We need a small robot car for schools that carries a BBC micro:bit, for pupils of about 8 to 14 who are learning to code. It should follow a 19 mm black tape line, spot a wall ahead, answer an infrared remote, light up and beep. Class mazes have 150 mm lanes, so it has to turn right round inside one. On fresh cells I want 0.25 to 0.35 m/s: slower bores them, faster and beginners' code loses the line. Without the micro:bit fitted it should go in a 100 x 100 x 55 mm tray slot, and weigh under 125 g without cells.

It must take the micro:bit's edge (52 mm wide, 1.6 mm thick, 40 contacts at 1.27 mm), plugged in upright, and a standard HC-SR04 ultrasonic module, since schools have spares. Power is 4.5 V from ordinary AAA cells (10.5 x 44.5 mm), which pupils change without tools. Two hobby servos and an I2C add-on should plug in on 2.54 mm pins, and I'd like 4.8 mm building-brick pins to fit the wheels. It lives indoors on desks and floors. Expect a 50 N shove when the micro:bit goes in, a 0.75 m fall off a desk, and fingers holding the wheels still while it's running.

Plan on 50,000 a year, at about 9 dollars each to make, without cells or micro:bit. We're a classroom electronics maker with our own board line and a small moulding shop. The toolroom builds plain open-and-shut moulds, with no side slides, and final assembly is people with screwdrivers: no soldering there.

The designer's answer:

**What the lane and the shove ask for**

With three cells (34 g) and a micro:bit (9 g), I plan for about 152 g, or 1.5 N. That is little to drive. The hard loads come from hands: 50 N down on the card slot, a stalled wheel, and a fall worth 0.152 x 9.81 x 0.75 = 1.1 J.

The 150 mm lane settles the steering. A car with steered front wheels needs a turning circle several times its length. Four driven wheels would turn on the spot, but the extra motors or linkages would eat into the 9 dollars. Two driven wheels and one sliding point turn about the middle of the axle. The farthest point of the shell is then about 65 mm from that centre, so the car sweeps a circle of about 130 mm.

**Letting the circuit board be the chassis**

The electronics need a board about 80 mm wide anyway. A separate ABS floor of 80 x 75 x 2 mm, besides the covers, would add 12.6 g before bosses and screws, which uses up most of what is left of the mass allowance, and it needs another mould. So the 1.6 mm FR4 board carries everything.

The shove is the test. The card slot lies 27 mm ahead of the axle and the skid's tip 54.5 mm ahead. The bending moment is 50 x 27 x 27.5 / 54.5 = 681 N mm. Taking only the narrow 60 mm width, the stress is 681 / (60 x 1.6² / 6) = 27 MPa, a small part of what FR4 carries.

The board goes through our own line: etched, placed and reflowed, then the through-hole parts are soldered. Six brass M3 bushes are soldered underneath and take the shell screws.

**Wheel size, gearing and ride height**

The common hobby gearmotor is about 70 mm long and would fill most of the tray slot. Two N20 gearmotors, 12 x 10 mm in section, lie end to end across the car with room for their leads between.

At 150:1 they turn at 133 rpm. On 43 mm tyres that is π x 0.043 x 133 / 60 = 0.30 m/s. The 75:1 version would give 0.60 m/s, far too fast. A 32 mm wheel would give 0.22 m/s, too slow, and would lower the board by 5.5 mm, leaving the line sensors 1.9 mm off the floor.

Each motor gives 25 N mm continuously and 100 N mm stalled. Even if the wheels carried all the weight with a friction coefficient of 1, each could use only 0.75 N x 21.5 mm = 16 N mm. Against a wall the tyres slip within the continuous rating. A held wheel does stall a motor, so a shunt limits each one to 0.5 A, and the controller is to stop a motor that draws over 0.25 A for 2 s.

**Holding the motors square**

The motors lie directly on the board, each under an ABS saddle. Two pegs set it square, and ribs between the gearbox plates stop the motor sliding along its axis. Two 2.2 x 8 mm thread-forming screws come up through the board, so there are no nuts to hold.

In the 50 N shove each wheel pushes up with about 12.5 N. Its tread centre is 4.5 mm outside the place where the shaft's flat starts, so the shaft sees 12.5 x 4.5 / 2.0 = 28 MPa there. Taken about the motor's inner end, the two saddle screws share 12.5 x 29.3 / 13 = 28 N.

**Wheels that come off and take bricks**

The hubs are ABS and press on the motor's D-shaft. The flat carries the torque and two crush ribs take up the play. Three studs take 4.8 mm brick pins. The tyres are natural rubber, stretched over a bead on the rim. Their inner groove needs a loose mandrel, which lifts out with the tyre, so the press needs no slides.

**The third foot**

A ball caster adds a ball and a cage, and collects hair. A fixed acetal skid is one moulding and slides well. I estimate that it carries up to a third of the weight, about 0.5 N. With a friction coefficient of 0.25 the drag is about 0.12 N.

**Seeing the line and the wall**

The line sensors are just behind the skid, 15.2 mm apart, so both sit over a 19 mm tape and one leaves it after about 2 mm of drift. They stand 1 mm off the board, which puts their faces 7.4 mm over the floor. The ultrasonic module plugs in upright ahead of the micro:bit, and the infrared receiver looks out of a notch in the nose.

**Cells on the rear deck**

Under the board there is 14.9 mm to the floor, and a cell holder 12.2 mm high would leave 2.7 mm. So a bought open holder sits on top, its centre 2.6 mm ahead of the axle, where the cells hardly change the balance. Foam tape holds it and two keys locate it.

**Two shells without slides**

Both shells are ABS and meet at the board's edge. Every side opening (lamps, gearboxes, switch and I2C plug) runs down to that seam, and the receiver's notch is open upwards, so each mould opens straight up and down. The upper shell has 1.4 mm walls and a 1.5 mm roof; the lower is 1.2 mm thick. Four countersunk M3 screws hold the upper shell. Two screws hold the lower shell's tail, and ribs on the skid carry its front.

**Leads and assembly**

Nothing is soldered after the board line. The motors arrive with 1.5 mm pitch plugs and the holder with a 2.0 mm pitch plug, so the battery can't be plugged into a motor's socket. No lead crosses a moving joint.

The order is: motors and saddles, motor plugs, lower shell, skid (its two brass inserts already melted in), battery plug on the open board, upper shell, tape and holder, wheels, ultrasonic module. The battery leads have slack for this, looped under the deck afterwards.

**Check against the brief**

- Tray slot: met, 82.5 mm long, 86.8 mm wide and 46.1 mm high over the ultrasonic board.
- Mass under 125 g: met on estimate. The budget is 97 g; the parts as drawn add up to nearer 109 g.
- Turning in a 150 mm lane: met while the middle of the axle is within 10 mm of the lane's centre, as the car sweeps about 130 mm. Hard against one wall it must first steer back to the middle.
- Speed: met on fresh cells, 0.30 m/s. At 3.5 V it falls to about 0.23 m/s.
- 50 N shove: board and shafts hold by calculation; the saddles, gearbox bearings and skid are to be tested, also with the push at one end of the card.
- 0.75 m fall: to be tested. The micro:bit and the ultrasonic module stand highest, and the module relies on its four pins.
- Held wheels: to be tested. The shunt limits the current, but the 2 s stop depends on controller software still to be written.
- Line, wall, remote, lights and sound: parts fitted; sensing to be tested on real mats.
- micro:bit, HC-SR04, servo, I2C and brick-pin fits: met by the drawn sizes. The card slot is 52.4 x 1.8 mm for a 52 x 1.6 mm edge, with 40 contacts at 1.27 mm. The module's four-way socket, the two 2 x 3 servo headers and the four I2C pins are all at 2.54 mm. The stud holes are 4.85 mm at their narrow end for 4.8 mm pins; that 0.05 mm is to be gauged on the first mouldings.
- Cells changed without tools: met, from an open holder. Whether its tape holds when a cell is prised out is to be tested.
- No side slides, no soldering at final assembly: met.
- 50,000 a year: the processes suit it, but the output of our presses is to be tested in a first run.
- 9 dollars: not costed, so still open; parts, moulding and assembly time have to be priced at 50,000 a year before release. The board as chassis, slide-free moulds, one-piece skid and bought gearmotors serve it.

Two trade-offs remain. The holder covers the rear deck screws, so opening the car, even to change a worn skid, means peeling it off and fitting new tape. The wheels should pull off at about 30 N, which is an estimate to be tested: a determined child can remove one.

design.py (build123d, millimetres) builds the pieces and their assembly, and ends with product, the parts list, where each made piece names the folder of its shop programs. Its other words: bodies: what moves as one, the first standing still; joins: how the copies of a body hold; joints: a tree, each at 0 in the pose drawn; holds_by: the pair that keeps a setting, or hand, or load; stops: copies that meet at the end of a range; couples: gears, screws, belts and cables; rolls: how it runs on the floor; cables: drawn only; order: each copy with the way it comes from, and how far; show: about six seconds of the product at work; along: threaded on before the wire is fixed; yearly: how many are made in a year; spec: the ratings, loads, sizes and flows of such a product; drives: what moves each axis; unit: two parts of one bought reducer or screw. Part 1 of 2:

FILE: design.py
"""Two-wheel classroom robot car for the micro:bit: a circuit board as chassis, inside a two-part shell."""

from collections import namedtuple
from functools import cache
from math import cos, radians, sin, tan

from build123d import *


# The axle lies along x at y = 0, the nose points to -y, and +x is the robot's left.
SIDES = (1, -1)
BASE = (Align.CENTER, Align.CENTER, Align.MIN)
HANG = (Align.CENTER, Align.CENTER, Align.MAX)
PITCH = 2.54  # pin headers and sockets
PIN = 0.64  # square header pin
PIN_GRIP = 0.6  # the contact or strip that holds it
PIN_HOLE = 1.0
LEAD_HOLE = 0.9
LEAD_TAIL = 2.6  # clipped leads, from the seating face
Plug = namedtuple("Plug", "pitch length ahead behind height top hole")

# Wheels
TYRE_R = 21.5
AXLE_Z = TYRE_R
WHEEL_X = 35.3  # middle of the tread
TYRE_W = 8.6
TYRE_CROWN = 0.4
TYRE_STRETCH = 0.4  # the bore as moulded, 2 % under the rim; the tread as fitted
TREAD_BLOCKS = 32
TREAD_DEPTH = 0.6
TREAD_GROOVE = 0.7
TREAD_SLANT = 33
RIM_R, RIM_WALL, RIM_FACE = 18.2, 1.7, 4.7
BEAD_R, BEAD_W = 18.9, 5  # rib that keeps the tyre on
SPOKES = 6
SPOKE_FACE, SPOKE_BACK, SPOKE_RIB = 5.3, -1, 1.0
SPOKE_END_R, SPOKE_END_W, SPOKE_FORK_W, SPOKE_ROOT_R = 16.8, 8, 4.2, 2.2
STUD_CIRCLE_R = 10
BRICK_STUD_D, BRICK_HOLE_D, BRICK_SINK_D, BRICK_SINK = 7.4, 4.85, 6.2, 0.7  # the hole at its narrow end takes a 4.8 building-brick pin, whose lips catch 7 behind the stud's face
SCREW_STUD_D, SCREW_STUD_HOLE_D = 5, 2.6
HUB_BOSS_D, HUB_BACK, HUB_SINK_D, HUB_SINK = 6.4, -4.4, 4, 0.6
HUB_PLAY, HUB_VENT_D = 0.04, 2
CRUSH_RIB_R, CRUSH_DEPTH, CRUSH_L = 0.3, 0.12, 4  # two ribs press the hub's flat on the shaft's; the wheel pulls off at about 30 N
HUB_DRAFT = 0.7
HUB_ANGLE = 24  # first brick stud, from the rear towards the top

# N20 gearmotor, 150:1; its origin is on the gearbox face, the shaft along +z
MOTOR_X = 30
MOTOR_W, MOTOR_H = 12, 10
GEARBOX_L, CAN_L, CAP_L, CAN_WALL = 9, 13.8, 1.2, 0.5
PLATE_T = 0.8
PLATE_Z = (0, -5.2, -8.2)  # front faces of the front, middle and rear plates
PILLAR_D, PILLAR_AT = 2.8, (3.7, 3)
GEAR_MODULE, PINION_TEETH, WHEEL_TEETH = 0.15, 10, 35  # four like meshes give 150:1
GEAR_PIN_D, GEAR_PIN_ANGLE = 0.8, 138
SHAFT_D, SHAFT_FLAT, SHAFT_L = 3, 2.5, 9.3
MOTOR_BOSS_D, MOTOR_BOSS_L = 3.9, 0.6
TAG_PITCH, TAG_L = 7, 1.5
ROTOR_D, ROTOR_SHAFT_D = 7.6, 1
GEAR_RATIO = 150
WHEEL_RPM = 133

# Main board
BOARD_T = 1.6
BOARD_TOP = AXLE_Z - MOTOR_H / 2  # the motors lie on it
BOARD_Z = BOARD_TOP - BOARD_T
BOARD_CORNERS = ((21, -60.5, 6), (40.4, -41.1, 3), (40.4, -24.2, 1), (29.8, -24.2, 1), (29.8, 15, 2))  # x, y, radius
BOARD_PLAY = 0.3
FRONT_SCREW, DECK_SCREW = (27.5, -44.2), (25.7, -17)
TAIL_SCREW = (25, 10.5)
BUSH_D, BUSH_H, BUSH_SPIGOT_D, BUSH_SPIGOT_H, BUSH_HOLE = 5.6, 2.5, 4.2, 1.4, 4.3
M3_CLEAR = 3.4
SHORT_SCREW_L = 8
SINK_HEAD_D = 5.6  # DIN 965 M3
FRONT_SCREW_L, DECK_SCREW_L = 18, 20  # through the whole bush, ending inside the tray
CARD_Y = -27
CARD_SOCKET = (57, 6, 10.5)
CARD_SLOT = (52.4, 1.8, 7.5)  # micro:bit edge connector: card 52 x 1.6, 40 contacts at 1.27
CARD_CONTACTS, CARD_PITCH, CARD_TAIL, CARD_LOCK_X = 40, 1.27, 1.6, 27
HEADER_AT, HEADER_H, HEADER_BODY_H = (37.4, -30.2), 8.5, 2.5
# Plug and socket: pitch, length, body ahead of and behind the pins, socket height, mated height, board hole
BATTERY_PLUG = Plug(2, 5.9, 1.7, 2.8, 6, 8, 0.75)  # JST PH
MOTOR_PLUG = Plug(1.5, 4.5, 1.3, 2.2, 4.5, 5.6, 0.73)  # JST ZH, which the battery's plug doesn't enter
PLUG_Y = -20.1
MOTOR_PLUG_AT = (8.5, -9.6)
LAMP_X, LAMP_Y, LAMP_D, LAMP_L, LAMP_FLANGE_D, LAMP_BEND = 20.6, -47.6, 5, 8.6, 5.8, 1.6
RECEIVER_Y, RECEIVER_BODY, RECEIVER_LIFT, RECEIVER_LENS_R = -55.2, (5.8, 3.2, 7), 1.5, 2.1
LINE_SENSOR_AT, LINE_SENSOR_BODY, LINE_SENSOR_PINS = (7.6, -36.2), (4.9, 6.4, 6.5), (2, 2.8)
LINE_SENSOR_LIFT = 1  # soldered in a height jig, standing off the board on its leads
RGB_FRONT, RGB_SIZE = (33.5, -39.5), 5
RGB_REAR = (12.5, 0)
POWER_SWITCH_AT, POWER_SWITCH_BODY = (-7, 12), (8.6, 4.4, 4.7)
POWER_KNOB, POWER_THROW, POWER_PINS, POWER_LUG_X = (2, 4.5, 2), 2, 2, 4.1
I2C_AT = (6.5, 7.2)  # its pins end inside the tail wall
MUTE_SWITCH_AT = (23, -37)
BUZZER_BODY = (5, 5, 2)  # under the sound hole

# Motor saddle
SADDLE_X, SADDLE_L, SADDLE_WALL, SADDLE_PLAY = 19, 12, 1.4, 0.1
SADDLE_FILLET = 0.4
SADDLE_END_DRAFT = 3.5  # where the mould halves shut on each other
EAR_Y, EAR_D, EAR_H = 9.9, 5, 6.6
EAR_SCREW_D, EAR_SCREW_L, EAR_PILOT_D, EAR_CLEAR = 2.2, 8, 1.7, 2.6  # thread-forming screw, its pilot in the ear and its hole in the board
PEG_AT, PEG_D, PEG_L, PEG_HOLE, PEG_FOOT = (-3.8, 8.8), 1.9, 1.6, 2, (3.6, 1.6)  # two pegs set the axle square on the board; foot: width, height
GRIP_RIB_X, GRIP_RIB_R, GRIP_DEPTH = (-4.2, 1.2), 0.5, 0.04  # four crush ribs centre the can in the channel
SADDLE_KEY = (2, 0.6)  # thickness and reach of the ribs between the gearbox plates
SADDLE_NIP = 0.15  # the ears stand off the board by this much until the screws draw them down

# Shells
WALL, ROOF, DRAFT = 1.4, 1.5, 2.5
SEAM_Z, SEAM_GAP = 15.9, 0.2
NOSE_Y, HALF_W, BODY_W, WING_Y = -61, 43.4, 30, -22.5
TAIL_Y = 17.2
NOSE_CORNERS = ((24.5, NOSE_Y, 15), (HALF_W, -42.1, 6))  # x, y, radius
POCKET_X, POCKET_Y, WING_X, WING_R, WING_STEP = 32.9, -35.2, 40.5, 5, 0.6
WAIST_CORNERS = ((POCKET_X, -26.5, 5), (BODY_W, -21.7, 5), (BODY_W, TAIL_Y, 4))
DECK_Z, REAR_DECK_Z, STEP_Y, STEP_R, TAIL_R = 29.8, 31.8, -22, 0.7, 2
SCOOP_W = 48
SCOOP_ROWS = ((-19, 0.2), (-34, 1.7), (-49, 4.3), (-64, 6.5))  # y, depth on the centre line
BEVEL_ROWS = (  # lower edge on the skirt, upper edge at the deck's step
    ((0, -60.8, 22.8), (0, -56.3, 24)),
    ((11, -60.8, 23.3), (10, -56.1, 24.7)),
    ((21, -60.3, 24.6), (19, -55.2, 26.2)),
    ((28, -57, 25.5), (26, -53.1, 27.6)),
    ((35, -50.1, 26.2), (33, -48.6, 28.8)),
    ((40.4, -44.7, 26.5), (39, -43.6, 29.3)),
    ((42.9, -39.3, 26.8), (41.9, -38.9, 29.4)),
    ((43, -33, 27.9), (42.4, -33, 29.4)),
    ((43, -26.5, 28.1), (42.4, -26.5, 29.4)),
    ((43, -20, 28.1), (42.4, -20, 29.4)),
)
RING_D, RING_Z = 7.8, 29.5
DECK_SCREW_Z = REAR_DECK_Z + 0.3
BOSS_D = 5.6
COLLAR_WALL, COLLAR_Z = 1, 26.2
SLOT_SIZE, SLOT_R, SLOT_LEAD_IN = (58.2, 6.6), 2, 0.8
SLOT_DRAFT = 3  # the mould halves shut on each other behind the collar
LEAD_NOTCH_W, LEAD_NOTCH_Y = 9, -11.5
LEAD_CHANNEL_Y, LEAD_CHANNEL_X = -16.5, 17.5  # the leads' ways round the tape
LEAD_CHANNEL_W, LEAD_RIB, LEAD_RIB_H = 1.2, 0.9, 1.2
LEDGE_W, LEDGE_H, PANEL_W, PANEL_R = 1.3, 0.5, 28.7, 2  # fine step round the rear deck
HOLDER_KEY, HOLDER_KEY_PLAY = (2.4, 1.3, 2.4), 0.15  # two keys stand in the inner ends of the slots in the holder's floor
EYE_NOTCH_W, EYE_NOTCH_Y, EYE_SILL_Z, EYE_HOLE_W, EYE_HOLE_Y = 8.2, -52, 19.8, 7.2, -59.5
EYE_FLARE_Z, EYE_FLARE_TILT = 23.4, 13
LAMP_WINDOW_W, LAMP_WINDOW_Z = 6, 19
TAIL_WINDOW = (25, 7)
GATE_X, GATE_W, GATE_RELIEF = 18.5, 3, 0.6  # the upper shell is gated under its tail wall
SOUND_HOLE_D, SOUND_HOLE_AT = 2.2, (33.8, -40.5)
TRAY_WALL, TRAY_EDGE_R, TRAY_DRAFT = 1.2, 2.4, 3
TRAY_FLOOR_Z = BOARD_Z - BUSH_H
TRAY_Z = TRAY_FLOOR_Z - TRAY_WALL
DRIVER_HOLE_D = 5  # under the saddle screws
LIP_Z, LIP_Y, LIP_W, LIP_RAMP_W = 13.7, -58, 13, 22
WINDOW_PLAY = 0.5

# Skid
SKID_W, SKID_TAIL_Y, SKID_CHAMFER, SKID_WALL, SKID_ROOF = 14.7, -40, 4, 1.6, 1.5
SKID_RIM_Z = 8
INSERT_KNURL_D, INSERT_HOLE_D, INSERT_L = 4.6, 4, 4  # heat-set: the knurl melts 0.3 a side into the hole
INSERT_SEAT = 2.4  # the shoulder that the insert stops on, and that its screw draws it against
SKID_SCREW, SKID_BOSS_D = (7.8, -46.4), INSERT_KNURL_D + 2 * 1.5
SKID_RIB, SKID_RIB_Y = (4, 1.5), (-50.5, -46)  # carry the front of the lower shell
KEEL_Y = -54.5
KEEL_ROWS = ((SKID_RIM_Z, 13.5, 6.6, 5), (5.8, 10.6, 6.2, 4.4), (3.4, 6, 5, 3.4), (1.1, 2.8, 2.8, 2.2), (0, 0.9, 0.9, 0.8))  # z, half width, ahead, behind
PROW_ROWS = (KEEL_ROWS[0], (BOARD_Z, 13.5, 5.8, 6))
KEEL_HOLLOW_ROWS = ((BOARD_Z, 11.4, 4.5, 4), (SKID_RIM_Z, 10.6, 4.2, 3), (2.4, 1.8, 1.8, 1.3))
LUG_X, LUG_BACK, LUG_NOTCH_Y, LUG_NOTCH_D = 13.2, -53.6, -56, 1.4
LUG_ROWS = ((5.2, 2.7, -57.9), (5.6, 2.8, -58.7), (6.6, 2.9, -59.3), (SKID_RIM_Z, 3, -59.4), (10, 2.9, -58.3), (BOARD_Z, 2.7, -57.6))  # z, thickness, front

# Ultrasonic module HC-SR04; its origin is the middle of the board's front face
SONAR_Y, SONAR_Z = -41.8, 36.1
SONAR_BOARD = (45.2, 20, 1.4)
SONAR_CAN_X, SONAR_CAN_D, SONAR_CAN_L, SONAR_MOUTH_D = 13.1, 16, 11.8, 12.8
SONAR_PIN_DROP, SONAR_PIN_BACK = 8.4, 5.4
SONAR_SOCKET_H = 8.5

# Holder for three AAA cells (10.5 x 44.5); its origin is the middle of its underside
PAD_SIZE, PAD_R, PAD_Y = (31, 24, 1.5), 2, 1
HOLDER_Y, HOLDER_Z = -2.6, REAR_DECK_Z + PAD_SIZE[2]
HOLDER_L, HOLDER_W, HOLDER_H = 52.6, 37, 12.2
HOLDER_END, HOLDER_WALL, HOLDER_SINK = 1.5, 1.1, 0.6
HOLDER_IN = HOLDER_L / 2 - HOLDER_END
HOLDER_SLOT = (5, 1.6)  # in the floor, under the springs and the plus tag
CELL_PITCH, CELL_Z = 11.6, 6.8
CELL_MARK, CELL_MARK_TIP, CELL_MARK_LINE = (18, 5.4), (2, 2), 0.2  # moulded outline that shows which way a cell lies
EYELETS = ((-1, -1), (-1, 0), (-1, 1), (1, 0), (1, 1))  # end wall, cell
LINK_SPRINGS = ((1, -1), (-1, 0))  # their tails run to the next cell's eyelet
PLUS_TAG, MINUS_SPRING = (-1, -1, (0, 0, -1)), (1, 1, (0, 0, -1))  # their tails run down to the leads
SPRING_L, SPRING_TURNS, SPRING_R, SPRING_TAPER, SPRING_WIRE = 10, 4.5, 3.9, 5, 0.6
EYELET_D, EYELET_HEAD_D = 2.4, 4.8
LEAD_D, MOTOR_LEAD_D = 1, 0.8


def pair(x, y):
    """A place on the left and its mirror image."""
    return [(side * x, y) for side in SIDES]


def row(count, pitch=PITCH):
    return [(i - (count - 1) / 2) * pitch for i in range(count)]


def plan(corners):
    """A symmetric outline from the corners (x, y, radius) of its left half."""
    corners = [*corners, *((-x, y, r) for x, y, r in reversed(corners) if x)]
    with BuildSketch() as outline:
        Polygon(*[c[:2] for c in corners], align=None)
        for x, y, r in corners:
            if r:
                fillet(outline.vertices().sort_by_distance((x, y, 0))[0], r)
    return outline.sketch


def inset(outline, by):
    with BuildSketch() as smaller:
        add(outline)
        offset(amount=-by, kind=Kind.INTERSECTION)
    return smaller.sketch


def level(z):
    return Plane.XY.offset(z)


def across(y):
    """A sketch plane square to y, with x to the right and z up."""
    return Plane.XZ.offset(-y)


BUSH_PLACES = [*pair(*FRONT_SCREW), *pair(*DECK_SCREW), *pair(*TAIL_SCREW)]
EAR_PLACES = [*pair(SADDLE_X, -EAR_Y), *pair(SADDLE_X, EAR_Y)]
PEG_PLACES = [p for side in SIDES for p in pair(SADDLE_X + PEG_AT[0], side * PEG_AT[1])]
RGB_PLACES = [*pair(*RGB_FRONT), *pair(*RGB_REAR)]
SONAR_SOCKET_Y = SONAR_Y + SONAR_PIN_BACK


@cache
def board_room():
    """What both shells leave free round the board, whose edge shows across the nose and beside the wheels."""
    with BuildSketch() as room:
        add(inset(plan(BOARD_CORNERS), -BOARD_PLAY))
        with Locations((0, NOSE_Y)):
            Rectangle(2 * LAMP_X, 2 * WALL)
        with Locations((0, WING_Y - 2)):
            Rectangle(2 * POCKET_X, BOARD_CORNERS[-1][1] - WING_Y + 2 + BOARD_PLAY, align=(Align.CENTER, Align.MIN))
    return room.sketch


def deck_block(drop):
    """All that lies under the two decks. The front one is scooped towards the nose."""
    with BuildPart() as block:
        for y, depth in SCOOP_ROWS:
            with BuildSketch(across(y)):
                with BuildLine():
                    top = Bezier(*[(SCOOP_W * k / 3, DECK_Z - drop - 3.2 * depth * (k == 0)) for k in range(-3, 4)])
                    Polyline(top @ 1, (SCOOP_W, 0), (-SCOOP_W, 0), top @ 0)
                make_face()
        loft()
        top_z, step_y, tail_y = REAR_DECK_Z - (drop or LEDGE_H), STEP_Y + drop, TAIL_Y - drop - 0.3
        with BuildSketch(Plane.YZ) as side:
            Polygon((step_y - 2, 1), (tail_y + 3, 1), (tail_y, top_z), (step_y, top_z), align=None)
            front, rear = side.vertices().group_by(Axis.Y)[-1].sort_by(Axis.X)
            fillet(front, STEP_R)
            fillet(side.vertices().sort_by_distance(rear)[0], TAIL_R - drop / 2)
        extrude(amount=POCKET_X + 1, both=True)
    return block.part


def bevel_cutter(wall):
    """The broad bevel round the front deck: widest at the nose, a fine ledge along the wings."""
    rows = [*[[(-x, y, z) for x, y, z in r] for r in BEVEL_ROWS[:0:-1]], *BEVEL_ROWS]
    sections = []
    for low, high in rows:
        rise = Vector(high) - Vector(low)
        inward = Vector(rise.X, rise.Y).normalized()
        shift = (inward * 0.7 - Vector(0, 0, 0.9)) * wall
        foot, head = Vector(low) - rise * 0.6 + shift, Vector(high) + rise * 0.4 + shift
        sections.append(Face(Wire.make_polygon([foot, head, head + inward + Vector(0, 0, 9), foot - inward * 3 + Vector(0, 0, 12)])))
    with BuildPart() as cutter:
        loft(sections)
    return cutter.part


def deck_panel():
    """The front deck inside its fine step."""
    line = [high[:2] for _, high in BEVEL_ROWS]
    with BuildPart() as panel:
        with BuildSketch():
            with BuildLine():
                edge = Spline(*[(-x, y) for x, y in line[:0:-1]], *line)
                Polyline(edge @ 1, (line[-1][0], 0), (-line[-1][0], 0), edge @ 0)
            make_face()
        extrude(amount=2 * DECK_Z)
    return panel.part


def lead_channels():
    """Two ribs along each battery lead keep it off the tape"""
    start, plus_y, minus_y = LEAD_NOTCH_W / 2 + 1, HOLDER_Y - CELL_PITCH, HOLDER_Y + CELL_PITCH
    ways = (
        ((-start, LEAD_CHANNEL_Y), (-11, LEAD_CHANNEL_Y), (-16, plus_y), (-20, plus_y)),
        ((start, LEAD_CHANNEL_Y), (LEAD_CHANNEL_X, LEAD_CHANNEL_Y), (LEAD_CHANNEL_X, minus_y - 4)),
    )
    with BuildPart() as ribs:
        for way in ways:
            with BuildLine(mode=Mode.PRIVATE) as line:
                FilletPolyline(*way, radius=3 * LEAD_D)
            with BuildSketch(level(REAR_DECK_Z)) as walls:
                trace(line.line, LEAD_CHANNEL_W + 2 * LEAD_RIB)
                trace(line.line, LEAD_CHANNEL_W, mode=Mode.SUBTRACT)
            extrude(walls.sketch, amount=LEAD_RIB_H, dir=(0, 0, 1), taper=2)
    return ribs.part


@cache
def upper_skin():
    wings = ((HALF_W, WING_Y, 0.8), (WING_X, WING_Y, 0.8), (WING_X, POCKET_Y, 0), (POCKET_X, POCKET_Y, 0))
    with BuildPart() as skin:
        with BuildSketch(level(SEAM_Z)):
            add(plan((*NOSE_CORNERS, *wings, *WAIST_CORNERS)))
        extrude(amount=REAR_DECK_Z - SEAM_Z + 1, taper=DRAFT)
        add(deck_block(0), mode=Mode.INTERSECT)
        add(bevel_cutter(0) - deck_panel(), mode=Mode.SUBTRACT)
        # The wings are rounded off towards the tyres
        for side in SIDES:
            with BuildSketch(Plane.YZ.offset(side * (WING_X + HALF_W) / 2)):
                with Locations((WING_Y - WING_R, DECK_Z - WING_R + 0.1)):
                    Rectangle(2 * WING_R, 2 * WING_R, align=Align.MIN)
                    Circle(WING_R, mode=Mode.SUBTRACT)
            extrude(amount=3, both=True, mode=Mode.SUBTRACT)
            # The deck's fine step runs on round their ends
            with BuildSketch(Plane.YZ.offset(side * (BEVEL_ROWS[-1][1][0] + 0.9))):
                with Locations((WING_Y - WING_R - WING_STEP, DECK_Z - WING_R - WING_STEP + 0.1)):
                    Rectangle(2 * WING_R, 2 * WING_R, align=Align.MIN)
                    Circle(WING_R, mode=Mode.SUBTRACT)
                with Locations((WING_Y - WING_STEP, DECK_Z - WING_R - WING_STEP + 0.1)):
                    Polygon((0, 0), (2 * WING_STEP, -WING_R * 2), (2 * WING_STEP, 0), align=None)
            extrude(amount=1, both=True, mode=Mode.SUBTRACT)
        # The rear deck's panel, inside its fine step
        with BuildSketch(level(REAR_DECK_Z - LEDGE_H)):
            add(plan(((PANEL_W, STEP_Y + LEDGE_W, PANEL_R), (PANEL_W, TAIL_Y - TAIL_R - 0.5, PANEL_R + 1))))
        extrude(amount=LEDGE_H, taper=15)
        add(lead_channels())
        with BuildSketch(level(REAR_DECK_Z)):
            key_x = HOLDER_IN - HOLDER_SLOT[0] + HOLDER_KEY_PLAY + HOLDER_KEY[0] / 2
            with Locations(*[(side * key_x, HOLDER_Y + cell * CELL_PITCH) for side, cell in LINK_SPRINGS]):
                RectangleRounded(*HOLDER_KEY[:2], 0.5)
        extrude(amount=HOLDER_KEY[2], taper=2)
        chamfer(skin.edges().group_by(Axis.Z)[-1], 0.25)
        # Level rings under the front screws
        with BuildSketch(level(RING_Z)):
            with Locations(*pair(*FRONT_SCREW)):
                Circle(RING_D / 2 - 0.3)
        extrude(amount=-ROOF, taper=-20)
    return skin.part


def slot_plan():
    """The micro:bit's slot, with the notch behind it that the battery's plug and leads pass through."""
    w, d = SLOT_SIZE[0] / 2, SLOT_SIZE[1] / 2
    notch = LEAD_NOTCH_W / 2
    return plan(((w, CARD_Y - d, SLOT_R), (w, CARD_Y + d, SLOT_R), (notch, CARD_Y + d, 1.5), (notch, LEAD_NOTCH_Y, 1)))


@cache
def upper_room():
    """The hollow under the upper shell, with the windows that are open to the seam."""
    shoulder = ((HALF_W, POCKET_Y, 0), (POCKET_X, POCKET_Y, 0))
    with BuildPart() as room:
        with BuildSketch(level(SEAM_Z - 1)):
            add(inset(plan((*NOSE_CORNERS, *shoulder, *WAIST_CORNERS)), WALL))
        extrude(amount=REAR_DECK_Z - SEAM_Z + 1, taper=DRAFT)
        add(deck_block(ROOF), mode=Mode.INTERSECT)
        add(bevel_cutter(WALL), mode=Mode.SUBTRACT)
        with BuildSketch(level(BOARD_TOP + SEAM_GAP)):
            add(board_room())
        extrude(amount=-BOARD_T - 1)
        # Screw bosses stand on the board
        with BuildSketch(level(BOARD_TOP)):
            with Locations(*pair(*FRONT_SCREW), *pair(*DECK_SCREW)):
                Circle(BOSS_D / 2)
        extrude(amount=REAR_DECK_Z - BOARD_TOP, taper=-1, mode=Mode.SUBTRACT)
        # Collars stiffen the slot and line the receiver's notch
        with BuildSketch(level(COLLAR_Z)):
            with Locations((0, CARD_Y)):
                Rectangle(2 * POCKET_X, SLOT_SIZE[1] + 2 * COLLAR_WALL)
            with Locations((0, LEAD_CHANNEL_Y)):  # open at the rear, for the leads' slack
                Rectangle(LEAD_NOTCH_W + 2 * COLLAR_WALL, LEAD_CHANNEL_Y - CARD_Y, align=(Align.CENTER, Align.MAX))
        extrude(amount=REAR_DECK_Z - COLLAR_Z, taper=-SLOT_DRAFT, mode=Mode.SUBTRACT)
        with BuildSketch(level(EYE_SILL_Z - WALL)):
            with Locations((0, EYE_NOTCH_Y + COLLAR_WALL)):
                RectangleRounded(EYE_NOTCH_W + 2 * COLLAR_WALL, 15, 2.6, align=(Align.CENTER, Align.MAX))
        extrude(amount=DECK_Z - EYE_SILL_Z, taper=-1, mode=Mode.SUBTRACT)
        # Arched lamp windows
        with BuildSketch(across(NOSE_Y - 1)):
            with Locations(*pair(LAMP_X, LAMP_WINDOW_Z)):
                Circle(LAMP_WINDOW_W / 2)
                Trapezoid(LAMP_WINDOW_W + 0.2, 5, 88, align=(Align.CENTER, Align.MAX))
        extrude(amount=-6)
        # Notches for the gearboxes
        with BuildSketch(Plane.YZ):
            with Locations((0, BOARD_TOP + MOTOR_H + WINDOW_PLAY)):
                Trapezoid(MOTOR_W + 2, MOTOR_H + 2, 88, align=(Align.CENTER, Align.MAX))
        extrude(amount=BODY_W + 1, both=True)
        # Window for the power switch, its lamp and the I2C plug
        with BuildSketch(across(TAIL_Y + 1)):
            with Locations((0, BOARD_Z)):
                Trapezoid(*TAIL_WINDOW, 87, align=(Align.CENTER, Align.MIN))
        extrude(amount=4)
    return room.part


@cache
def upper_openings():
    """Slots and holes through the decks, all open upwards."""
    with BuildPart() as holes:
        with BuildSketch(level(COLLAR_Z - 0.5)):
            add(slot_plan())
        extrude(amount=REAR_DECK_Z - COLLAR_Z + 2, taper=-SLOT_DRAFT)
        with BuildSketch(level(DECK_Z - SLOT_LEAD_IN - 0.1)):
            with Locations((0, CARD_Y)):
                RectangleRounded(*SLOT_SIZE, SLOT_R)
        extrude(amount=SLOT_LEAD_IN + 0.1, taper=-40)
        # The ultrasonic board and its pins
        half, back = SONAR_BOARD[0] / 2 + BOARD_PLAY, SONAR_Y + SONAR_BOARD[2] + 1
        with BuildSketch(level(EYE_SILL_Z + 3)):
            add(plan(((half, SONAR_Y - 0.2, 0), (half, back, 0), (6, back, 0), (6, SONAR_SOCKET_Y + 2, 0))))
        extrude(amount=DECK_Z - EYE_SILL_Z, taper=-3)
        # The receiver's notch and the hole in its sill
        with BuildSketch(level(EYE_SILL_Z)):
            with Locations((0, EYE_NOTCH_Y)):
                RectangleRounded(EYE_NOTCH_W, 14, 1.6, align=(Align.CENTER, Align.MAX))
        extrude(amount=DECK_Z - EYE_SILL_Z, taper=-3)
        with BuildSketch(Plane((0, EYE_NOTCH_Y - 0.3, EYE_FLARE_Z)).rotated((EYE_FLARE_TILT, 0, 0))):
            RectangleRounded(EYE_NOTCH_W - 0.6, 12, 1.3, align=(Align.CENTER, Align.MAX))
        extrude(amount=2.6, taper=-40)
        with BuildSketch(level(EYE_SILL_Z - WALL - 0.5)):
            add(plan(((EYE_HOLE_W / 2, EYE_HOLE_Y, 3.2), (EYE_HOLE_W / 2, EYE_NOTCH_Y - 0.5, 1))))
        extrude(amount=2 * WALL, taper=-1)
        with Locations((*SOUND_HOLE_AT, DECK_Z + 1)):
            Cone(SOUND_HOLE_D / 2 - 0.1, SOUND_HOLE_D / 2, 5, align=HANG)
        # Countersunk screw holes
        for place, top in ((FRONT_SCREW, RING_Z), (DECK_SCREW, DECK_SCREW_Z)):
            with Locations(*[(x, y, top) for x, y in pair(*place)]):
                Cylinder(SINK_HEAD_D / 2 + 0.1, 0.6)
                Cone(M3_CLEAR / 2, M3_CLEAR / 2 + 0.15, top - BOARD_TOP + 0.3, align=HANG)
                with Locations((0, 0, -0.3)):
                    Cone(1.35, SINK_HEAD_D / 2 + 0.1, SINK_HEAD_D / 2 - 1.25, align=HANG)
    return holes.part


def make_upper_shell():
    with BuildPart() as shell:
        add(upper_skin())
        add(upper_room(), mode=Mode.SUBTRACT)
        add(upper_openings(), mode=Mode.SUBTRACT)
    return shell.part


def lip_relief(wall):
    """The lower shell rises to a thin lip over the skid's prow."""
    with BuildPart() as relief:
        with BuildSketch(across(LIP_Y + wall)):
            Polygon((-LIP_RAMP_W - wall, TRAY_Z - 0.5 + wall), (0, TRAY_Z - 3), (LIP_RAMP_W + wall, TRAY_Z - 0.5 + wall), (LIP_W, LIP_Z + wall), (-LIP_W, LIP_Z + wall), align=None)
        extrude(amount=6)
    return relief.part


def tray_body(wall, top):
    corners = (*NOSE_CORNERS, (HALF_W, WING_Y, 2.8), (BODY_W, WING_Y, 1), (BODY_W, TAIL_Y, 4))
    with BuildPart() as body:
        with BuildSketch(level(top)):
            add(inset(plan(corners), wall) if wall else plan(corners))
        extrude(amount=TRAY_Z + wall - top, taper=TRAY_DRAFT)
        fillet(body.edges().group_by(Axis.Z)[0], TRAY_EDGE_R - wall)
        add(lip_relief(wall), mode=Mode.SUBTRACT)
    return body.part


@cache
def lower_skin():
    return tray_body(0, SEAM_Z - SEAM_GAP)


@cache
def lower_room():
    with BuildPart() as room:
        add(tray_body(TRAY_WALL, SEAM_Z))
        # Rings locate the tray on the front bushes
        with BuildSketch(level(TRAY_FLOOR_Z + 1.2)):
            with Locations(*pair(*FRONT_SCREW)):
                Circle(BUSH_D / 2 + 1.2)
                Circle(BUSH_D / 2 + 0.3, mode=Mode.SUBTRACT)
        extrude(amount=-2, mode=Mode.SUBTRACT)
        # Flat seats for the bushes that stand close to the wall
        with Locations(*[(x, y, TRAY_FLOOR_Z) for x, y in BUSH_PLACES[2:]]):
            Cone(BUSH_D / 2 + 0.2, BUSH_D / 2 + 0.3, BUSH_H, align=BASE)
        with BuildSketch(level(BOARD_Z - 0.1)):
            add(board_room())
        extrude(amount=BOARD_T)
        # A notch in the rim clears the scar of the upper shell's gate
        with BuildSketch(across(TAIL_Y + 1)):
            with Locations((GATE_X, SEAM_Z)):
                Trapezoid(GATE_W + 3, SEAM_GAP + GATE_RELIEF, 60, rotation=180, align=(Align.CENTER, Align.MIN))
        extrude(amount=WALL + 2)
    return room.part


@cache
def lower_openings():
    """Windows in the floor for the skid, the line sensors, the colour lamps, the mute switch, the bushes and the saddle screws"""
    skid, sensor = SKID_W + WINDOW_PLAY, LINE_SENSOR_AT[0] + LINE_SENSOR_BODY[0] / 2 + WINDOW_PLAY
    sensor_y = LINE_SENSOR_AT[1] + LINE_SENSOR_BODY[1] / 2 + WINDOW_PLAY
    with BuildPart() as holes:
        with BuildSketch(level(BOARD_Z + 0.2)):
            add(plan(((skid, LIP_Y - 0.2, 0.5), (skid, SKID_TAIL_Y - SKID_CHAMFER + 0.3, 1), (sensor, SKID_TAIL_Y + 1, 0), (sensor, sensor_y, 0.5))))
        extrude(amount=TRAY_Z - BOARD_Z - 1, taper=-1)
        with BuildSketch(level(TRAY_FLOOR_Z + 0.3)):
            with Locations(*RGB_PLACES):
                Circle(RGB_SIZE / 2 + 0.3)
            with Locations(MUTE_SWITCH_AT):
                RectangleRounded(8, 5, 1)
            with Locations(*BUSH_PLACES):
                Circle(M3_CLEAR / 2)
            with Locations(*EAR_PLACES):
                Circle(DRIVER_HOLE_D / 2)
        extrude(amount=-TRAY_WALL - 1, taper=-1)
    return holes.part


def make_lower_shell():
    with BuildPart() as shell:
        add(lower_skin())
        add(lower_room(), mode=Mode.SUBTRACT)
        add(lower_openings(), mode=Mode.SUBTRACT)
    return shell.part


def keel(rows, ruled=False):
    """A loft through kites with round corners."""
    with BuildPart() as cone:
        for z, half, ahead, behind in rows:
            tips = [Vector(half, 0), Vector(0, behind), Vector(-half, 0), Vector(0, -ahead)]
            points = [p for a, b in zip(tips, tips[1:] + tips[:1]) for p in (a * 0.92, (a + b) * 0.56)]
            with BuildSketch(level(z)):
                with BuildLine():
                    Spline(*[p + Vector(0, KEEL_Y) for p in points], periodic=True)
                make_face()
        loft(ruled=ruled)
    return cone.part


def skid_tray_plan():
    return plan(((SKID_W - 0.3, KEEL_Y, 0), (SKID_W - 0.3, SKID_TAIL_Y - SKID_CHAMFER, 2.5), (SKID_W - SKID_CHAMFER, SKID_TAIL_Y, 2.5)))


@cache
def skid_pocket():
    """The hollow of the tray, open to the floor, round the cone's flank, two bosses and their ribs."""
    boss_h = INSERT_SEAT + INSERT_L
    boss_z = BOARD_Z - boss_h
    with BuildPart() as pocket:
        with BuildSketch(level(SKID_RIM_Z)):
            add(inset(skid_tray_plan(), SKID_WALL))
        extrude(amount=BOARD_Z - SKID_ROOF - SKID_RIM_Z, taper=1)
        add(keel(PROW_ROWS), mode=Mode.SUBTRACT)
        with Locations(*[(x, y, boss_z) for x, y in pair(*SKID_SCREW)]):
            Cone(SKID_BOSS_D / 2, SKID_BOSS_D / 2 + 0.1, boss_h, align=BASE, mode=Mode.SUBTRACT)
        with BuildSketch(level(boss_z + 0.5)):
            with Locations(*pair(SKID_SCREW[0], SKID_TAIL_Y - SKID_WALL)):
                Rectangle(1.2, 3)
        extrude(amount=boss_h, taper=-1, mode=Mode.SUBTRACT)
        # Stepped holes with a lead-in for the inserts
        with Locations(*[(x, y, boss_z) for x, y in pair(*SKID_SCREW)]):
            Cylinder(M3_CLEAR / 2, boss_h, align=BASE)
            Cylinder(INSERT_HOLE_D / 2, INSERT_L, align=BASE)
            Cone(INSERT_HOLE_D / 2 + 0.3, INSERT_HOLE_D / 2, 0.3, align=BASE)
    return pocket.part


@cache
def skid_body():
    with BuildPart() as skid:
        with BuildSketch(level(SKID_RIM_Z)):
            add(skid_tray_plan())
        extrude(amount=BOARD_Z - SKID_RIM_Z, taper=1)
        add(keel(PROW_ROWS))
        add(keel(KEEL_ROWS))
        # Lugs with a notch underneath take the push plate
        for side in SIDES:
            for z, thickness, front in LUG_ROWS:
                with BuildSketch(level(z)):
                    back = LUG_BACK - 0.1 * abs(z - SKID_RIM_Z)
                    with Locations((side * LUG_X, (front + back) / 2)):
                        RectangleRounded(thickness, back - front, 0.4)
            loft(ruled=True)
            with Locations((side * LUG_X, LUG_NOTCH_Y, LUG_ROWS[0][0])):
                Cylinder(LUG_NOTCH_D / 2, 3.4, rotation=(0, 90, 0), mode=Mode.SUBTRACT)
        # Two ribs on each side hold the lower shell's floor against the front bushes
        with BuildSketch(level(SKID_RIM_Z)):
            with Locations(*[p for y in SKID_RIB_Y for p in pair(SKID_W + 1, y)]):
                RectangleRounded(*SKID_RIB, 0.5)
        extrude(amount=TRAY_Z - SKID_RIM_Z, taper=1)
        # The prow is stepped to clear the lower shell's lip
        with Locations((0, LIP_Y + 0.1, LIP_Z - SEAM_GAP)):
            Box(2 * SKID_W + 2, 4, 2, align=(Align.CENTER, Align.MAX, Align.MIN), mode=Mode.SUBTRACT)
        with Locations((0, KEEL_Y - 0.3, LIP_Z - SEAM_GAP)):
            Box(2 * KEEL_HOLLOW_ROWS[0][1], 4, 2, align=(Align.CENTER, Align.MAX, Align.MIN), mode=Mode.SUBTRACT)
    return skid.part


@cache
def skid_hollow():
    """The cone is cored from the board's side"""
    return keel(KEEL_HOLLOW_ROWS, ruled=True)


def make_skid():
    with BuildPart() as skid:
        add(skid_body())
        add(skid_pocket(), mode=Mode.SUBTRACT)
        add(skid_hollow(), mode=Mode.SUBTRACT)
    return skid.part


def rim_line(grow=0.0):
    """The rim's outside with its bead as (radius, z), from the inner edge outwards."""
    land, bead = RIM_R + grow, BEAD_R + grow
    lean = 0.04  # draft, from the parting in the middle
    half = [(bead - lean, BEAD_W / 2 - 0.5), (land + lean, BEAD_W / 2), (land, TYRE_W / 2)]
    return [*[(r, -z) for r, z in half[::-1]], (bead, 0), *half]


def d_section(d, flat):
    """The gearmotor's D-shaft."""
    with BuildSketch() as section:
        Circle(d / 2)
        with Locations((flat - d / 2, 0)):
            Rectangle(d, d, align=(Align.MIN, Align.CENTER), mode=Mode.SUBTRACT)
    return section.sketch


def fork_plan():
    """The flared outer end of the spoke that points along +x."""
    with BuildSketch() as fork:
        Polygon((STUD_CIRCLE_R, -SPOKE_FORK_W / 2), (RIM_R, -SPOKE_END_W / 2 - 0.4), (RIM_R, SPOKE_END_W / 2 + 0.4), (STUD_CIRCLE_R, SPOKE_FORK_W / 2), align=None)
    return fork.sketch


@cache
def hub_windows():
    """All that the outer mould half takes out of the spoke disc."""
    step = 360 / SPOKES
    with BuildSketch() as gaps:
        tip = Vector(SPOKE_RIB / 2 / sin(radians(step / 2)), 0)
        with BuildSketch(mode=Mode.PRIVATE) as wedge:
            Polygon(tip, *[tip + Vector(2 * RIM_R, 0).rotate(Axis.Z, side * step / 2) for side in (-1, 1)], align=None)
            fillet(wedge.vertices().sort_by(Axis.X)[0], SPOKE_ROOT_R)
        with PolarLocations(0, SPOKES, step / 2):
            add(wedge.sketch)
        Circle(RIM_R - 0.5, mode=Mode.INTERSECT)
        with PolarLocations(0, SPOKES):
            add(fork_plan(), mode=Mode.SUBTRACT)
        with BuildSketch(mode=Mode.PRIVATE) as eye:
            add(inset(fork_plan(), SPOKE_RIB))
            Circle(SPOKE_END_R - SPOKE_RIB, mode=Mode.INTERSECT)
        with PolarLocations(0, SPOKES):
            add(eye.sketch)
        with PolarLocations(STUD_CIRCLE_R, SPOKES // 2):
            Circle(BRICK_STUD_D / 2, mode=Mode.SUBTRACT)
        with PolarLocations(STUD_CIRCLE_R, SPOKES // 2, step):
            Circle(SCREW_STUD_D / 2, mode=Mode.SUBTRACT)
            Circle(SCREW_STUD_HOLE_D / 2)
    with BuildPart() as windows:
        extrude([level(SPOKE_FACE) * face for face in gaps.faces()], amount=SPOKE_FACE - SPOKE_BACK, dir=(0, 0, -1), taper=HUB_DRAFT)
        with Locations((0, 0, SPOKE_FACE)):
            Cone(HUB_SINK_D / 2 - 0.1, HUB_SINK_D / 2, HUB_SINK, align=HANG)
        with BuildSketch(level(SPOKE_BACK)):
            with PolarLocations(STUD_CIRCLE_R, SPOKES // 2):
                Circle(BRICK_HOLE_D / 2)
        extrude(amount=SPOKE_FACE - SPOKE_BACK, taper=-HUB_DRAFT)
    return windows.part


def make_hub():
    """The axis is z, outwards; z = 0 is the middle of the tread."""
    inside, floor = RIM_R - RIM_WALL, MOTOR_X + SHAFT_L - WHEEL_X
    with BuildPart() as hub:
        with Locations((0, 0, SPOKE_BACK)):
            Cylinder(SPOKE_END_R, SPOKE_FACE - SPOKE_BACK, align=BASE)
            Cone(HUB_BOSS_D / 2 - 0.1, HUB_BOSS_D / 2, SPOKE_BACK - HUB_BACK, align=HANG)
        add(hub_windows(), mode=Mode.SUBTRACT)
        # The brick studs stand proud of the spokes, by the depth of their counterbores
        with BuildSketch(level(SPOKE_FACE)):
            with PolarLocations(STUD_CIRCLE_R, SPOKES // 2):
                Circle(BRICK_STUD_D / 2)
                Circle(BRICK_SINK_D / 2, mode=Mode.SUBTRACT)
        extrude(amount=BRICK_SINK, taper=2)
        with BuildSketch(Plane.XZ):
            Polygon(*rim_line(), (RIM_R - 0.3, RIM_FACE), (inside, RIM_FACE), (inside - 0.1, SPOKE_BACK), (inside + 0.1, -TYRE_W / 2), align=None)
        revolve()
        # D-bore with crush ribs and a lead-in; the shaft's end stops on its floor
        with BuildSketch(level(HUB_BACK)):
            add(d_section(SHAFT_D + HUB_PLAY, SHAFT_FLAT + HUB_PLAY / 2))
        extrude(amount=floor - HUB_BACK, mode=Mode.SUBTRACT)
        with Locations((0, 0, floor)):
            with PolarLocations(SHAFT_D / 2 - CRUSH_DEPTH + CRUSH_RIB_R, 2, 120, 240):
                Cylinder(CRUSH_RIB_R, CRUSH_L, align=HANG)
        Hole(HUB_VENT_D / 2)
        with Locations((0, 0, HUB_BACK)):
            Cone(SHAFT_D / 2 + 0.3, SHAFT_FLAT - SHAFT_D / 2 - 0.2, 1, align=BASE, mode=Mode.SUBTRACT)
    return hub.part


def make_tyre():
    """Two staggered rows of slanted blocks form the chevrons."""
    length = radians(360 / TREAD_BLOCKS) * TYRE_R - TREAD_GROOVE / cos(radians(TREAD_SLANT))
    reach = TYRE_W / 2
    sweep_back = reach * tan(radians(TREAD_SLANT))
    blocks = []
    for side in SIDES:
        with BuildPart() as block:
            with BuildSketch(Plane.YZ.offset(TYRE_R - 2)):
                corners = ((0, 0.6), (length * 0.6, 0), (length, 0.6), (length - sweep_back, reach), (-sweep_back, reach))
                Polygon(*[(t, side * z) for t, z in corners][::side], align=None)
            extrude(amount=3)
            Sphere(TYRE_R, rotation=(0, 0, 180), mode=Mode.INTERSECT)  # the crown
        blocks.append(block.part)
    with BuildPart() as tyre:
        with BuildSketch(Plane.XZ):
            floor, shoulder = TYRE_R - TREAD_DEPTH, TYRE_R - TREAD_DEPTH - TYRE_CROWN
            Polygon((shoulder, -TYRE_W / 2), (floor, -TYRE_W / 5), (floor, TYRE_W / 5), (shoulder, TYRE_W / 2), *rim_line(-TYRE_STRETCH)[::-1], align=None)
        revolve()
        for stagger, block in zip((1, 1 + 180 / TREAD_BLOCKS), blocks):
            with PolarLocations(0, TREAD_BLOCKS, stagger):
                add(block)
    return tyre.part


@cache
def saddle_room():
    """The channel that the gearmotor lies in, less the two ribs that key between its plates and the four that grip its can."""
    half, key_x = MOTOR_W / 2 + SADDLE_PLAY, MOTOR_X + (PLATE_Z[1] - PLATE_T + PLATE_Z[2]) / 2 - SADDLE_X
    with BuildPart() as room:
        with BuildSketch(level(MOTOR_H - SADDLE_NIP)):
            Rectangle(SADDLE_L + 2, 2 * half)
            with Locations((key_x, half), (key_x, -half)):
                Rectangle(SADDLE_KEY[0], 2 * SADDLE_KEY[1], mode=Mode.SUBTRACT)
        extrude(amount=SADDLE_NIP - MOTOR_H, taper=-0.6)
        fillet(room.edges().group_by(Axis.Z)[-1].filter_by(Axis.X).sort_by(SortBy.LENGTH)[-2:], SADDLE_FILLET)
        with Locations(*[(x, side * (MOTOR_W / 2 - GRIP_DEPTH + GRIP_RIB_R)) for x in GRIP_RIB_X for side in SIDES]):
            Cylinder(GRIP_RIB_R, MOTOR_H, align=BASE, mode=Mode.SUBTRACT)
    return room.part


@cache
def saddle_body():
    with BuildPart() as saddle:
        with BuildSketch():
            Rectangle(SADDLE_L, MOTOR_W + 2 * (SADDLE_PLAY + SADDLE_WALL + 0.1))
        extrude(amount=MOTOR_H + SADDLE_WALL, taper=0.6)
        with BuildSketch(Plane.XZ):
            Trapezoid(SADDLE_L, MOTOR_H + SADDLE_WALL, 90 - SADDLE_END_DRAFT, align=(Align.CENTER, Align.MIN))
        extrude(amount=MOTOR_W, both=True, mode=Mode.INTERSECT)
        fillet(saddle.edges().group_by(Axis.Z)[-1].filter_by(Axis.X), 1)
        with BuildSketch():
            SlotCenterToCenter(2 * EAR_Y, EAR_D, rotation=90)
        extrude(amount=EAR_H, taper=1)
        roots = saddle.edges().filter_by_position(Axis.Z, EAR_H - 0.01, EAR_H + 0.01).filter_by(Axis.X)
        fillet(roots, SADDLE_FILLET)
        # Feet that carry the pegs, at the inner end only, so that the saddle goes on one way
        with BuildSketch():
            with Locations((PEG_AT[0] / 2, 0)):
                RectangleRounded(PEG_FOOT[0] - PEG_AT[0], 2 * PEG_AT[1] + PEG_FOOT[0], PEG_FOOT[0] / 2 - 0.2)
        extrude(amount=PEG_FOOT[1], taper=1)
    return saddle.part


@cache
def saddle_pegs():
    with BuildPart() as pegs:
        with Locations(*[(PEG_AT[0], side * PEG_AT[1]) for side in SIDES]):
            Cylinder(PEG_D / 2, PEG_L, align=HANG)
        chamfer(pegs.edges().group_by(Axis.Z)[0], 0.3)
    return pegs.part


@cache
def saddle_lead_ins():
    """They start the screws."""
    with BuildPart() as cones:
        with Locations((0, EAR_Y), (0, -EAR_Y)):
            Cone(EAR_SCREW_D / 2 + 0.1, EAR_PILOT_D / 2, 0.6, align=BASE)
    return cones.part


@cache
def saddle_holes():
    """A pilot hole through each ear."""
    with BuildPart() as holes:
        with Locations((0, EAR_Y), (0, -EAR_Y)):
            Cylinder(EAR_PILOT_D / 2, EAR_H, align=BASE)
    return holes.part


def make_saddle():
    """Its ears are at z = 0, and the motor lies along x"""
    with BuildPart() as saddle:
        add(saddle_body())
        add(saddle_room(), mode=Mode.SUBTRACT)
        add(saddle_holes(), mode=Mode.SUBTRACT)
        add(saddle_lead_ins(), mode=Mode.SUBTRACT)
        add(saddle_pegs())
    return saddle.part


def grid(at, xs, ys=(0,)):
    return [(at[0] + x, at[1] + y) for y in ys for x in xs]


HEADER_PINS = (row(2), row(3))
LINE_SENSOR_LEADS = (row(2, LINE_SENSOR_PINS[0]), row(2, LINE_SENSOR_PINS[1]))
BOARD_HOLES = {  # diameter: places
    BUSH_HOLE: BUSH_PLACES,
    M3_CLEAR: pair(*SKID_SCREW),
    EAR_CLEAR: EAR_PLACES,
    PEG_HOLE: PEG_PLACES,
    1.5: [*pair(CARD_LOCK_X, CARD_Y), *grid(POWER_SWITCH_AT, row(2, 2 * POWER_LUG_X))],
    PIN_HOLE: [
        *[p for at in pair(*HEADER_AT) for p in grid(at, *HEADER_PINS)],
        *grid((0, SONAR_SOCKET_Y), row(4)),
        *grid(I2C_AT, row(4)),
    ],
    LEAD_HOLE: [
        *[p for at in pair(LAMP_X, LAMP_Y) for p in grid(at, row(2))],
        *[p for at in pair(*LINE_SENSOR_AT) for p in grid(at, *LINE_SENSOR_LEADS)],
        *grid((0, RECEIVER_Y), row(3)),
        *grid(POWER_SWITCH_AT, row(3, POWER_PINS)),
    ],
    BATTERY_PLUG.hole: grid((0, PLUG_Y), row(2, BATTERY_PLUG.pitch)),
    MOTOR_PLUG.hole: [p for at in pair(*MOTOR_PLUG_AT) for p in grid(at, row(2, MOTOR_PLUG.pitch))],
}


def make_board():
    with BuildPart() as board:
        with BuildSketch():
            add(plan(BOARD_CORNERS))
            for d, places in BOARD_HOLES.items():
                with Locations(*places):
                    Circle(d / 2, mode=Mode.SUBTRACT)
        extrude(amount=BOARD_T)
    return board.part


def make_pad():
    """Double-sided foam tape under the holder"""
    with BuildPart() as pad:
        with BuildSketch():
            RectangleRounded(*PAD_SIZE[:2], PAD_R)
        extrude(amount=PAD_SIZE[2])
    return pad.part


# Bought pieces

PINION_R, GEAR_R = PINION_TEETH * GEAR_MODULE / 2, WHEEL_TEETH * GEAR_MODULE / 2
GEAR_PINS = [Vector(side * (PINION_R + GEAR_R), 0).rotate(Axis.Z, GEAR_PIN_ANGLE) for side in SIDES]
CAP_Z = -GEARBOX_L - CAN_L


def rod(d, z0, z1, at=(0, 0)):
    """A plain round piece along z."""
    with BuildPart() as piece:
        with Locations((*tuple(at)[:2], z0)):
            Cylinder(d / 2, z1 - z0, align=BASE)
    return piece.part


def leads(places, size, top=0.0):
    """Square leads that go down through the board."""
    with BuildPart() as pins:
        with Locations(*[(x, y, top) for x, y in places]):
            Box(size, size, LEAD_TAIL + top, align=HANG)
    return pins.part


def can_section(wall=0.0):
    with BuildSketch() as section:
        Circle(MOTOR_W / 2 - wall)
        Rectangle(MOTOR_W, MOTOR_H - 2 * wall, mode=Mode.INTERSECT)
    return section.sketch

def make_motor_can():
    """The drawn can with its two magnets."""
    with BuildPart() as can:
        with BuildSketch(level(CAP_Z)):
            add(can_section())
        extrude(amount=CAN_L)
        with BuildSketch(level(CAP_Z)):
            add(can_section(CAN_WALL))
        extrude(amount=CAN_L - CAN_WALL, mode=Mode.SUBTRACT)
        with BuildSketch(level(CAP_Z + 3.5)):
            Circle(MOTOR_W / 2 - CAN_WALL / 2)
            Rectangle(MOTOR_W, 6.5, mode=Mode.INTERSECT)
            Circle(ROTOR_D / 2 + 0.25, mode=Mode.SUBTRACT)
        extrude(amount=9)
        Hole(ROTOR_SHAFT_D / 2 + 0.02)
    return can.part


def make_motor_cap():
    """The brush cap with its bearing boss and two solder tags."""
    back = CAP_Z - CAP_L
    with BuildPart() as cap:
        with BuildSketch(level(back)):
            add(can_section())
        extrude(amount=CAP_L)
        with Locations((0, 0, back)):
            Cylinder(2.5, 1.2, align=HANG)
            with Locations(*pair(TAG_PITCH / 2, 0)):
                Box(0.3, 1.5, TAG_L, align=HANG)
        add(rod(ROTOR_SHAFT_D + 0.04, back - 0.6, CAP_Z), mode=Mode.SUBTRACT)
    return cap.part


def make_motor_rotor():
    """Three wound poles, commutator, shaft and pinion."""
    with BuildPart() as rotor:
        with BuildSketch(level(CAP_Z + 4)):
            Circle(ROTOR_D / 2)
            with PolarLocations(ROTOR_D / 2, 3):
                Rectangle(2, 1, mode=Mode.SUBTRACT)
        extrude(amount=8)
        add(rod(ROTOR_D - 2, CAP_Z + 3, CAP_Z + 13))
        add(rod(2, CAP_Z + 0.1, CAP_Z + 3))
        add(rod(ROTOR_SHAFT_D, CAP_Z - CAP_L - 0.5, -8))
        add(rod(2 * PINION_R - 0.04, -8.1, -6.6))
    return rotor.part


def make_gearbox_frame():
    with BuildPart() as frame:
        for z in PLATE_Z:
            with BuildSketch(level(z)):
                RectangleRounded(MOTOR_W, MOTOR_H, 0.6)
            extrude(amount=-PLATE_T)
        for side in SIDES:
            add(rod(PILLAR_D, -GEARBOX_L, 0, Vector(PILLAR_AT) * side))
        add(rod(MOTOR_BOSS_D, 0, MOTOR_BOSS_L))
        add(rod(SHAFT_D + 0.04, -PLATE_T, MOTOR_BOSS_L), mode=Mode.SUBTRACT)
        add(rod(ROTOR_SHAFT_D + 0.04, -GEARBOX_L, PLATE_Z[1]), mode=Mode.SUBTRACT)
        add(rod(2 * PINION_R + 1, PLATE_Z[1] - PLATE_T, PLATE_Z[1], GEAR_PINS[0]), mode=Mode.SUBTRACT)
        for pin in GEAR_PINS:
            add(rod(GEAR_PIN_D, -GEARBOX_L, 0, pin), mode=Mode.SUBTRACT)
        with Locations(*pair(4.5, 0)):  # M1.6
            Hole(0.8, PLATE_T)
    return frame.part


def make_gearbox_gears():
    """Three stepped gears and their two pins, at their pitch circles"""
    first, third = GEAR_PINS
    with BuildPart() as gears:
        for at, gear, pinion in ((first, (-8, -7.2), (-7.2, -4.3)), ((0, 0), (-5.1, -4.4), (-4.4, -3.3)), (third, (-4.1, -3.4), (-3.4, -1))):
            add(rod(2 * GEAR_R + 0.02, *gear, at))
            add(rod(2 * PINION_R + 0.02, *pinion, at))
        for pin in GEAR_PINS:
            add(rod(GEAR_PIN_D, -GEARBOX_L, 0, pin))
        Hole(ROTOR_SHAFT_D / 2 + 0.02)
    return gears.part


def make_output_shaft():
    with BuildPart() as shaft:
        with BuildSketch(level(MOTOR_BOSS_L + 0.2)):
            add(d_section(SHAFT_D, SHAFT_FLAT))
        extrude(amount=SHAFT_L - MOTOR_BOSS_L - 0.2)
        chamfer(shaft.edges().group_by(Axis.Z)[-1], 0.3)
        add(rod(SHAFT_D, -1, MOTOR_BOSS_L + 0.2))
        add(rod(2 * GEAR_R - 0.06, -3.2, -PLATE_T - 0.05))
        add(rod(ROTOR_SHAFT_D, PLATE_Z[1] - PLATE_T, -3.2))
    return shaft.part


def make_bush():
    """Solder-in threaded bush; z = 0 is its shoulder on the board's underside."""
    with BuildPart() as bush:
        Cylinder(BUSH_D / 2, BUSH_H, align=HANG)
        chamfer(bush.edges().sort_by(Axis.Z)[0], 0.2)
        Cylinder(BUSH_SPIGOT_D / 2, BUSH_SPIGOT_H, align=BASE)
        Hole(1.5)
    return bush.part


def make_card_socket():
    length, width, height = CARD_SOCKET
    with BuildPart() as socket:
        with BuildSketch():
            RectangleRounded(length, width, 1.5)
        extrude(amount=height)
        with Locations((0, 0, height)):
            Box(*CARD_SLOT, align=HANG, mode=Mode.SUBTRACT)
        chamfer(socket.faces().sort_by(Axis.Z)[-1].inner_wires()[0].edges(), 0.7)
        with Locations(*[(x, -width / 2) for x in row(CARD_CONTACTS, CARD_PITCH)]):
            Box(0.4, 2 * CARD_TAIL, 0.25, align=BASE)
        add(leads(pair(CARD_LOCK_X, 0), 0.9))
    return socket.part


def make_sonar_socket():
    with BuildPart() as socket:
        Box(4 * PITCH, PITCH, SONAR_SOCKET_H, align=BASE)
        with Locations(*[(x, 0, SONAR_SOCKET_H) for x in row(4)]):
            Box(PIN_GRIP, PIN_GRIP, 6.5, align=HANG, mode=Mode.SUBTRACT)
        add(leads(grid((0, 0), row(4)), PIN))
    return socket.part


def make_header_body():
    with BuildPart() as body:
        Box(2 * PITCH, 3 * PITCH, HEADER_BODY_H, align=BASE)
        chamfer(body.edges().filter_by(Axis.Z), 0.3)
        with Locations(*grid((0, 0), *HEADER_PINS)):
            Box(PIN_GRIP, PIN_GRIP, HEADER_BODY_H, align=BASE, mode=Mode.SUBTRACT)
    return body.part


def make_header_pin():
    with BuildPart() as pin:
        add(leads([(0, 0)], PIN, HEADER_H))
        chamfer(pin.edges().group_by(Axis.Z)[-1], 0.15)
    return pin.part


def make_i2c_header():
    """Four pins at a right angle"""
    with BuildPart() as header:
        add(leads(grid((0, 0), row(4)), PIN, PITCH / 2))
        with Locations(*[(x, -PIN / 2, PITCH / 2) for x in row(4)]):
            Box(PIN, 10, PIN, align=(Align.CENTER, Align.MIN, Align.CENTER))
        with Locations((0, 1.5 + PITCH / 2)):
            Box(4 * PITCH, PITCH, PITCH, align=BASE)
    return header.part


def wire_socket(kind):
    """Shrouded two-pin socket; the origin is between its pins, and the keyway is in the wall nearest them."""
    with BuildPart() as socket:
        with Locations((0, (kind.behind - kind.ahead) / 2, kind.height)):
            Box(kind.length, kind.ahead + kind.behind, kind.height, align=HANG)
            Box(kind.length - 1, kind.ahead + kind.behind - 1, kind.height - 1.5, align=HANG, mode=Mode.SUBTRACT)
        with Locations((0, -kind.ahead, kind.height)):
            Box(1.2, 1.2, kind.height - 2.5, align=HANG, mode=Mode.SUBTRACT)
        add(leads(grid((0, 0), row(2, kind.pitch)), 0.5, kind.height - 1))
    return socket.part


def wire_plug(kind, lead_d):
    """Its crimp housing, with a key and a rim to pull on."""
    with BuildPart() as plug:
        with Locations((0, (kind.behind - kind.ahead) / 2, kind.top)):
            Box(kind.length - 1, kind.ahead + kind.behind - 1, kind.top - 1.5, align=HANG)
            Box(kind.length, kind.ahead + kind.behind, 0.8, align=HANG)
        with Locations((0, 0.5 - kind.ahead, kind.top)):
            Box(1, 1, kind.top - 3, align=HANG)
        with Locations(*[(x, 0, kind.top) for x in row(2, kind.pitch)]):
            Box(lead_d + 0.3, lead_d + 0.5, 2, align=HANG, mode=Mode.SUBTRACT)
        add(leads(grid((0, 0), row(2, kind.pitch)), 0.46, kind.height - 0.9), mode=Mode.SUBTRACT)  # the contacts grip the pins
    return plug.part


def make_battery_socket():
    return wire_socket(BATTERY_PLUG)


def make_battery_plug():
    return wire_plug(BATTERY_PLUG, LEAD_D)


def make_motor_socket():
    return wire_socket(MOTOR_PLUG)


def make_motor_plug():
    return wire_plug(MOTOR_PLUG, MOTOR_LEAD_D)


def make_lamp():
    """A 5 mm LED lying flat, pointing to -y; the origin is between its leads."""
    axis_z, r = LAMP_FLANGE_D / 2, LAMP_D / 2
    with BuildPart() as lamp:
        with BuildSketch(Plane.XY.offset(axis_z)) as side:
            tip = -LAMP_BEND - LAMP_L
            Polygon((0, tip), (r, tip), (r, -LAMP_BEND - 1), (axis_z, -LAMP_BEND - 1), (axis_z, -LAMP_BEND), (0, -LAMP_BEND), align=None)
            fillet(side.vertices().sort_by_distance((r, tip, 0))[0], r - 0.1)
        revolve(axis=Axis((0, 0, axis_z), (0, 1, 0)))
        add(leads(grid((0, 0), row(2)), 0.5, axis_z))
        with Locations(*[(x, 0.25, axis_z) for x in row(2)]):
            Box(0.5, LAMP_BEND + 0.5, 0.5, align=(Align.CENTER, Align.MAX, Align.CENTER))
    return lamp.part


def make_receiver():
    width, depth, height = RECEIVER_BODY
    with BuildPart() as receiver:
        with Locations((0, 0, RECEIVER_LIFT)):
            Box(width, depth, height, align=BASE)
        chamfer(receiver.edges().filter_by(Axis.Z).group_by(Axis.Y)[-1], 0.6)
        with Locations((0, -depth / 2, RECEIVER_LIFT + height - RECEIVER_LENS_R - 0.4)):
            Sphere(RECEIVER_LENS_R)
        add(leads(grid((0, 0), row(3)), 0.5, RECEIVER_LIFT))
    return receiver.part


def make_line_sensor():
    """Emitter and detector look along +z out of one housing."""
    face = LINE_SENSOR_LIFT + LINE_SENSOR_BODY[2]
    with BuildPart() as sensor:
        with Locations((0, 0, LINE_SENSOR_LIFT)):
            Box(*LINE_SENSOR_BODY, align=BASE)
        for y in LINE_SENSOR_LEADS[1]:
            with Locations((0, y, face)):
                Hole(1.2, 1.4)
            with Locations((0, y, face - 1.4)):
                Sphere(1)
        add(leads(grid((0, 0), *LINE_SENSOR_LEADS), 0.5, LINE_SENSOR_LIFT))
    return sensor.part


def make_buzzer():
    """Surface-mounted, with its port on top"""
    with BuildPart() as buzzer:
        Box(*BUZZER_BODY, align=BASE)
        chamfer(buzzer.edges().filter_by(Axis.Z), 0.6)
        with Locations((0, 0, BUZZER_BODY[2])):
            Hole(0.4, 0.5)
    return buzzer.part


def make_switch_body():
    """Slide switch, its knob towards +y"""
    _, depth, height = POWER_SWITCH_BODY
    with BuildPart() as body:
        Box(*POWER_SWITCH_BODY, align=BASE)
        with Locations((0, 0, height / 2)):
            Box(5 + POWER_THROW, 2.6, 3.1, mode=Mode.SUBTRACT)
            Box(POWER_KNOB[0] + POWER_THROW + 0.2, depth, POWER_KNOB[2] + 0.1, align=(Align.CENTER, Align.MIN, Align.CENTER), mode=Mode.SUBTRACT)
        add(leads(grid((0, 0), row(3, POWER_PINS)), 0.5))
        add(leads(pair(POWER_LUG_X - 0.15, 0), 0.7))
    return body.part


def make_switch_knob():
    with BuildPart() as knob:
        Box(5, 2.5, 3)
        Box(POWER_KNOB[0], POWER_SWITCH_BODY[1] / 2 + POWER_KNOB[1], POWER_KNOB[2], align=(Align.CENTER, Align.MIN, Align.CENTER))
    return knob.part
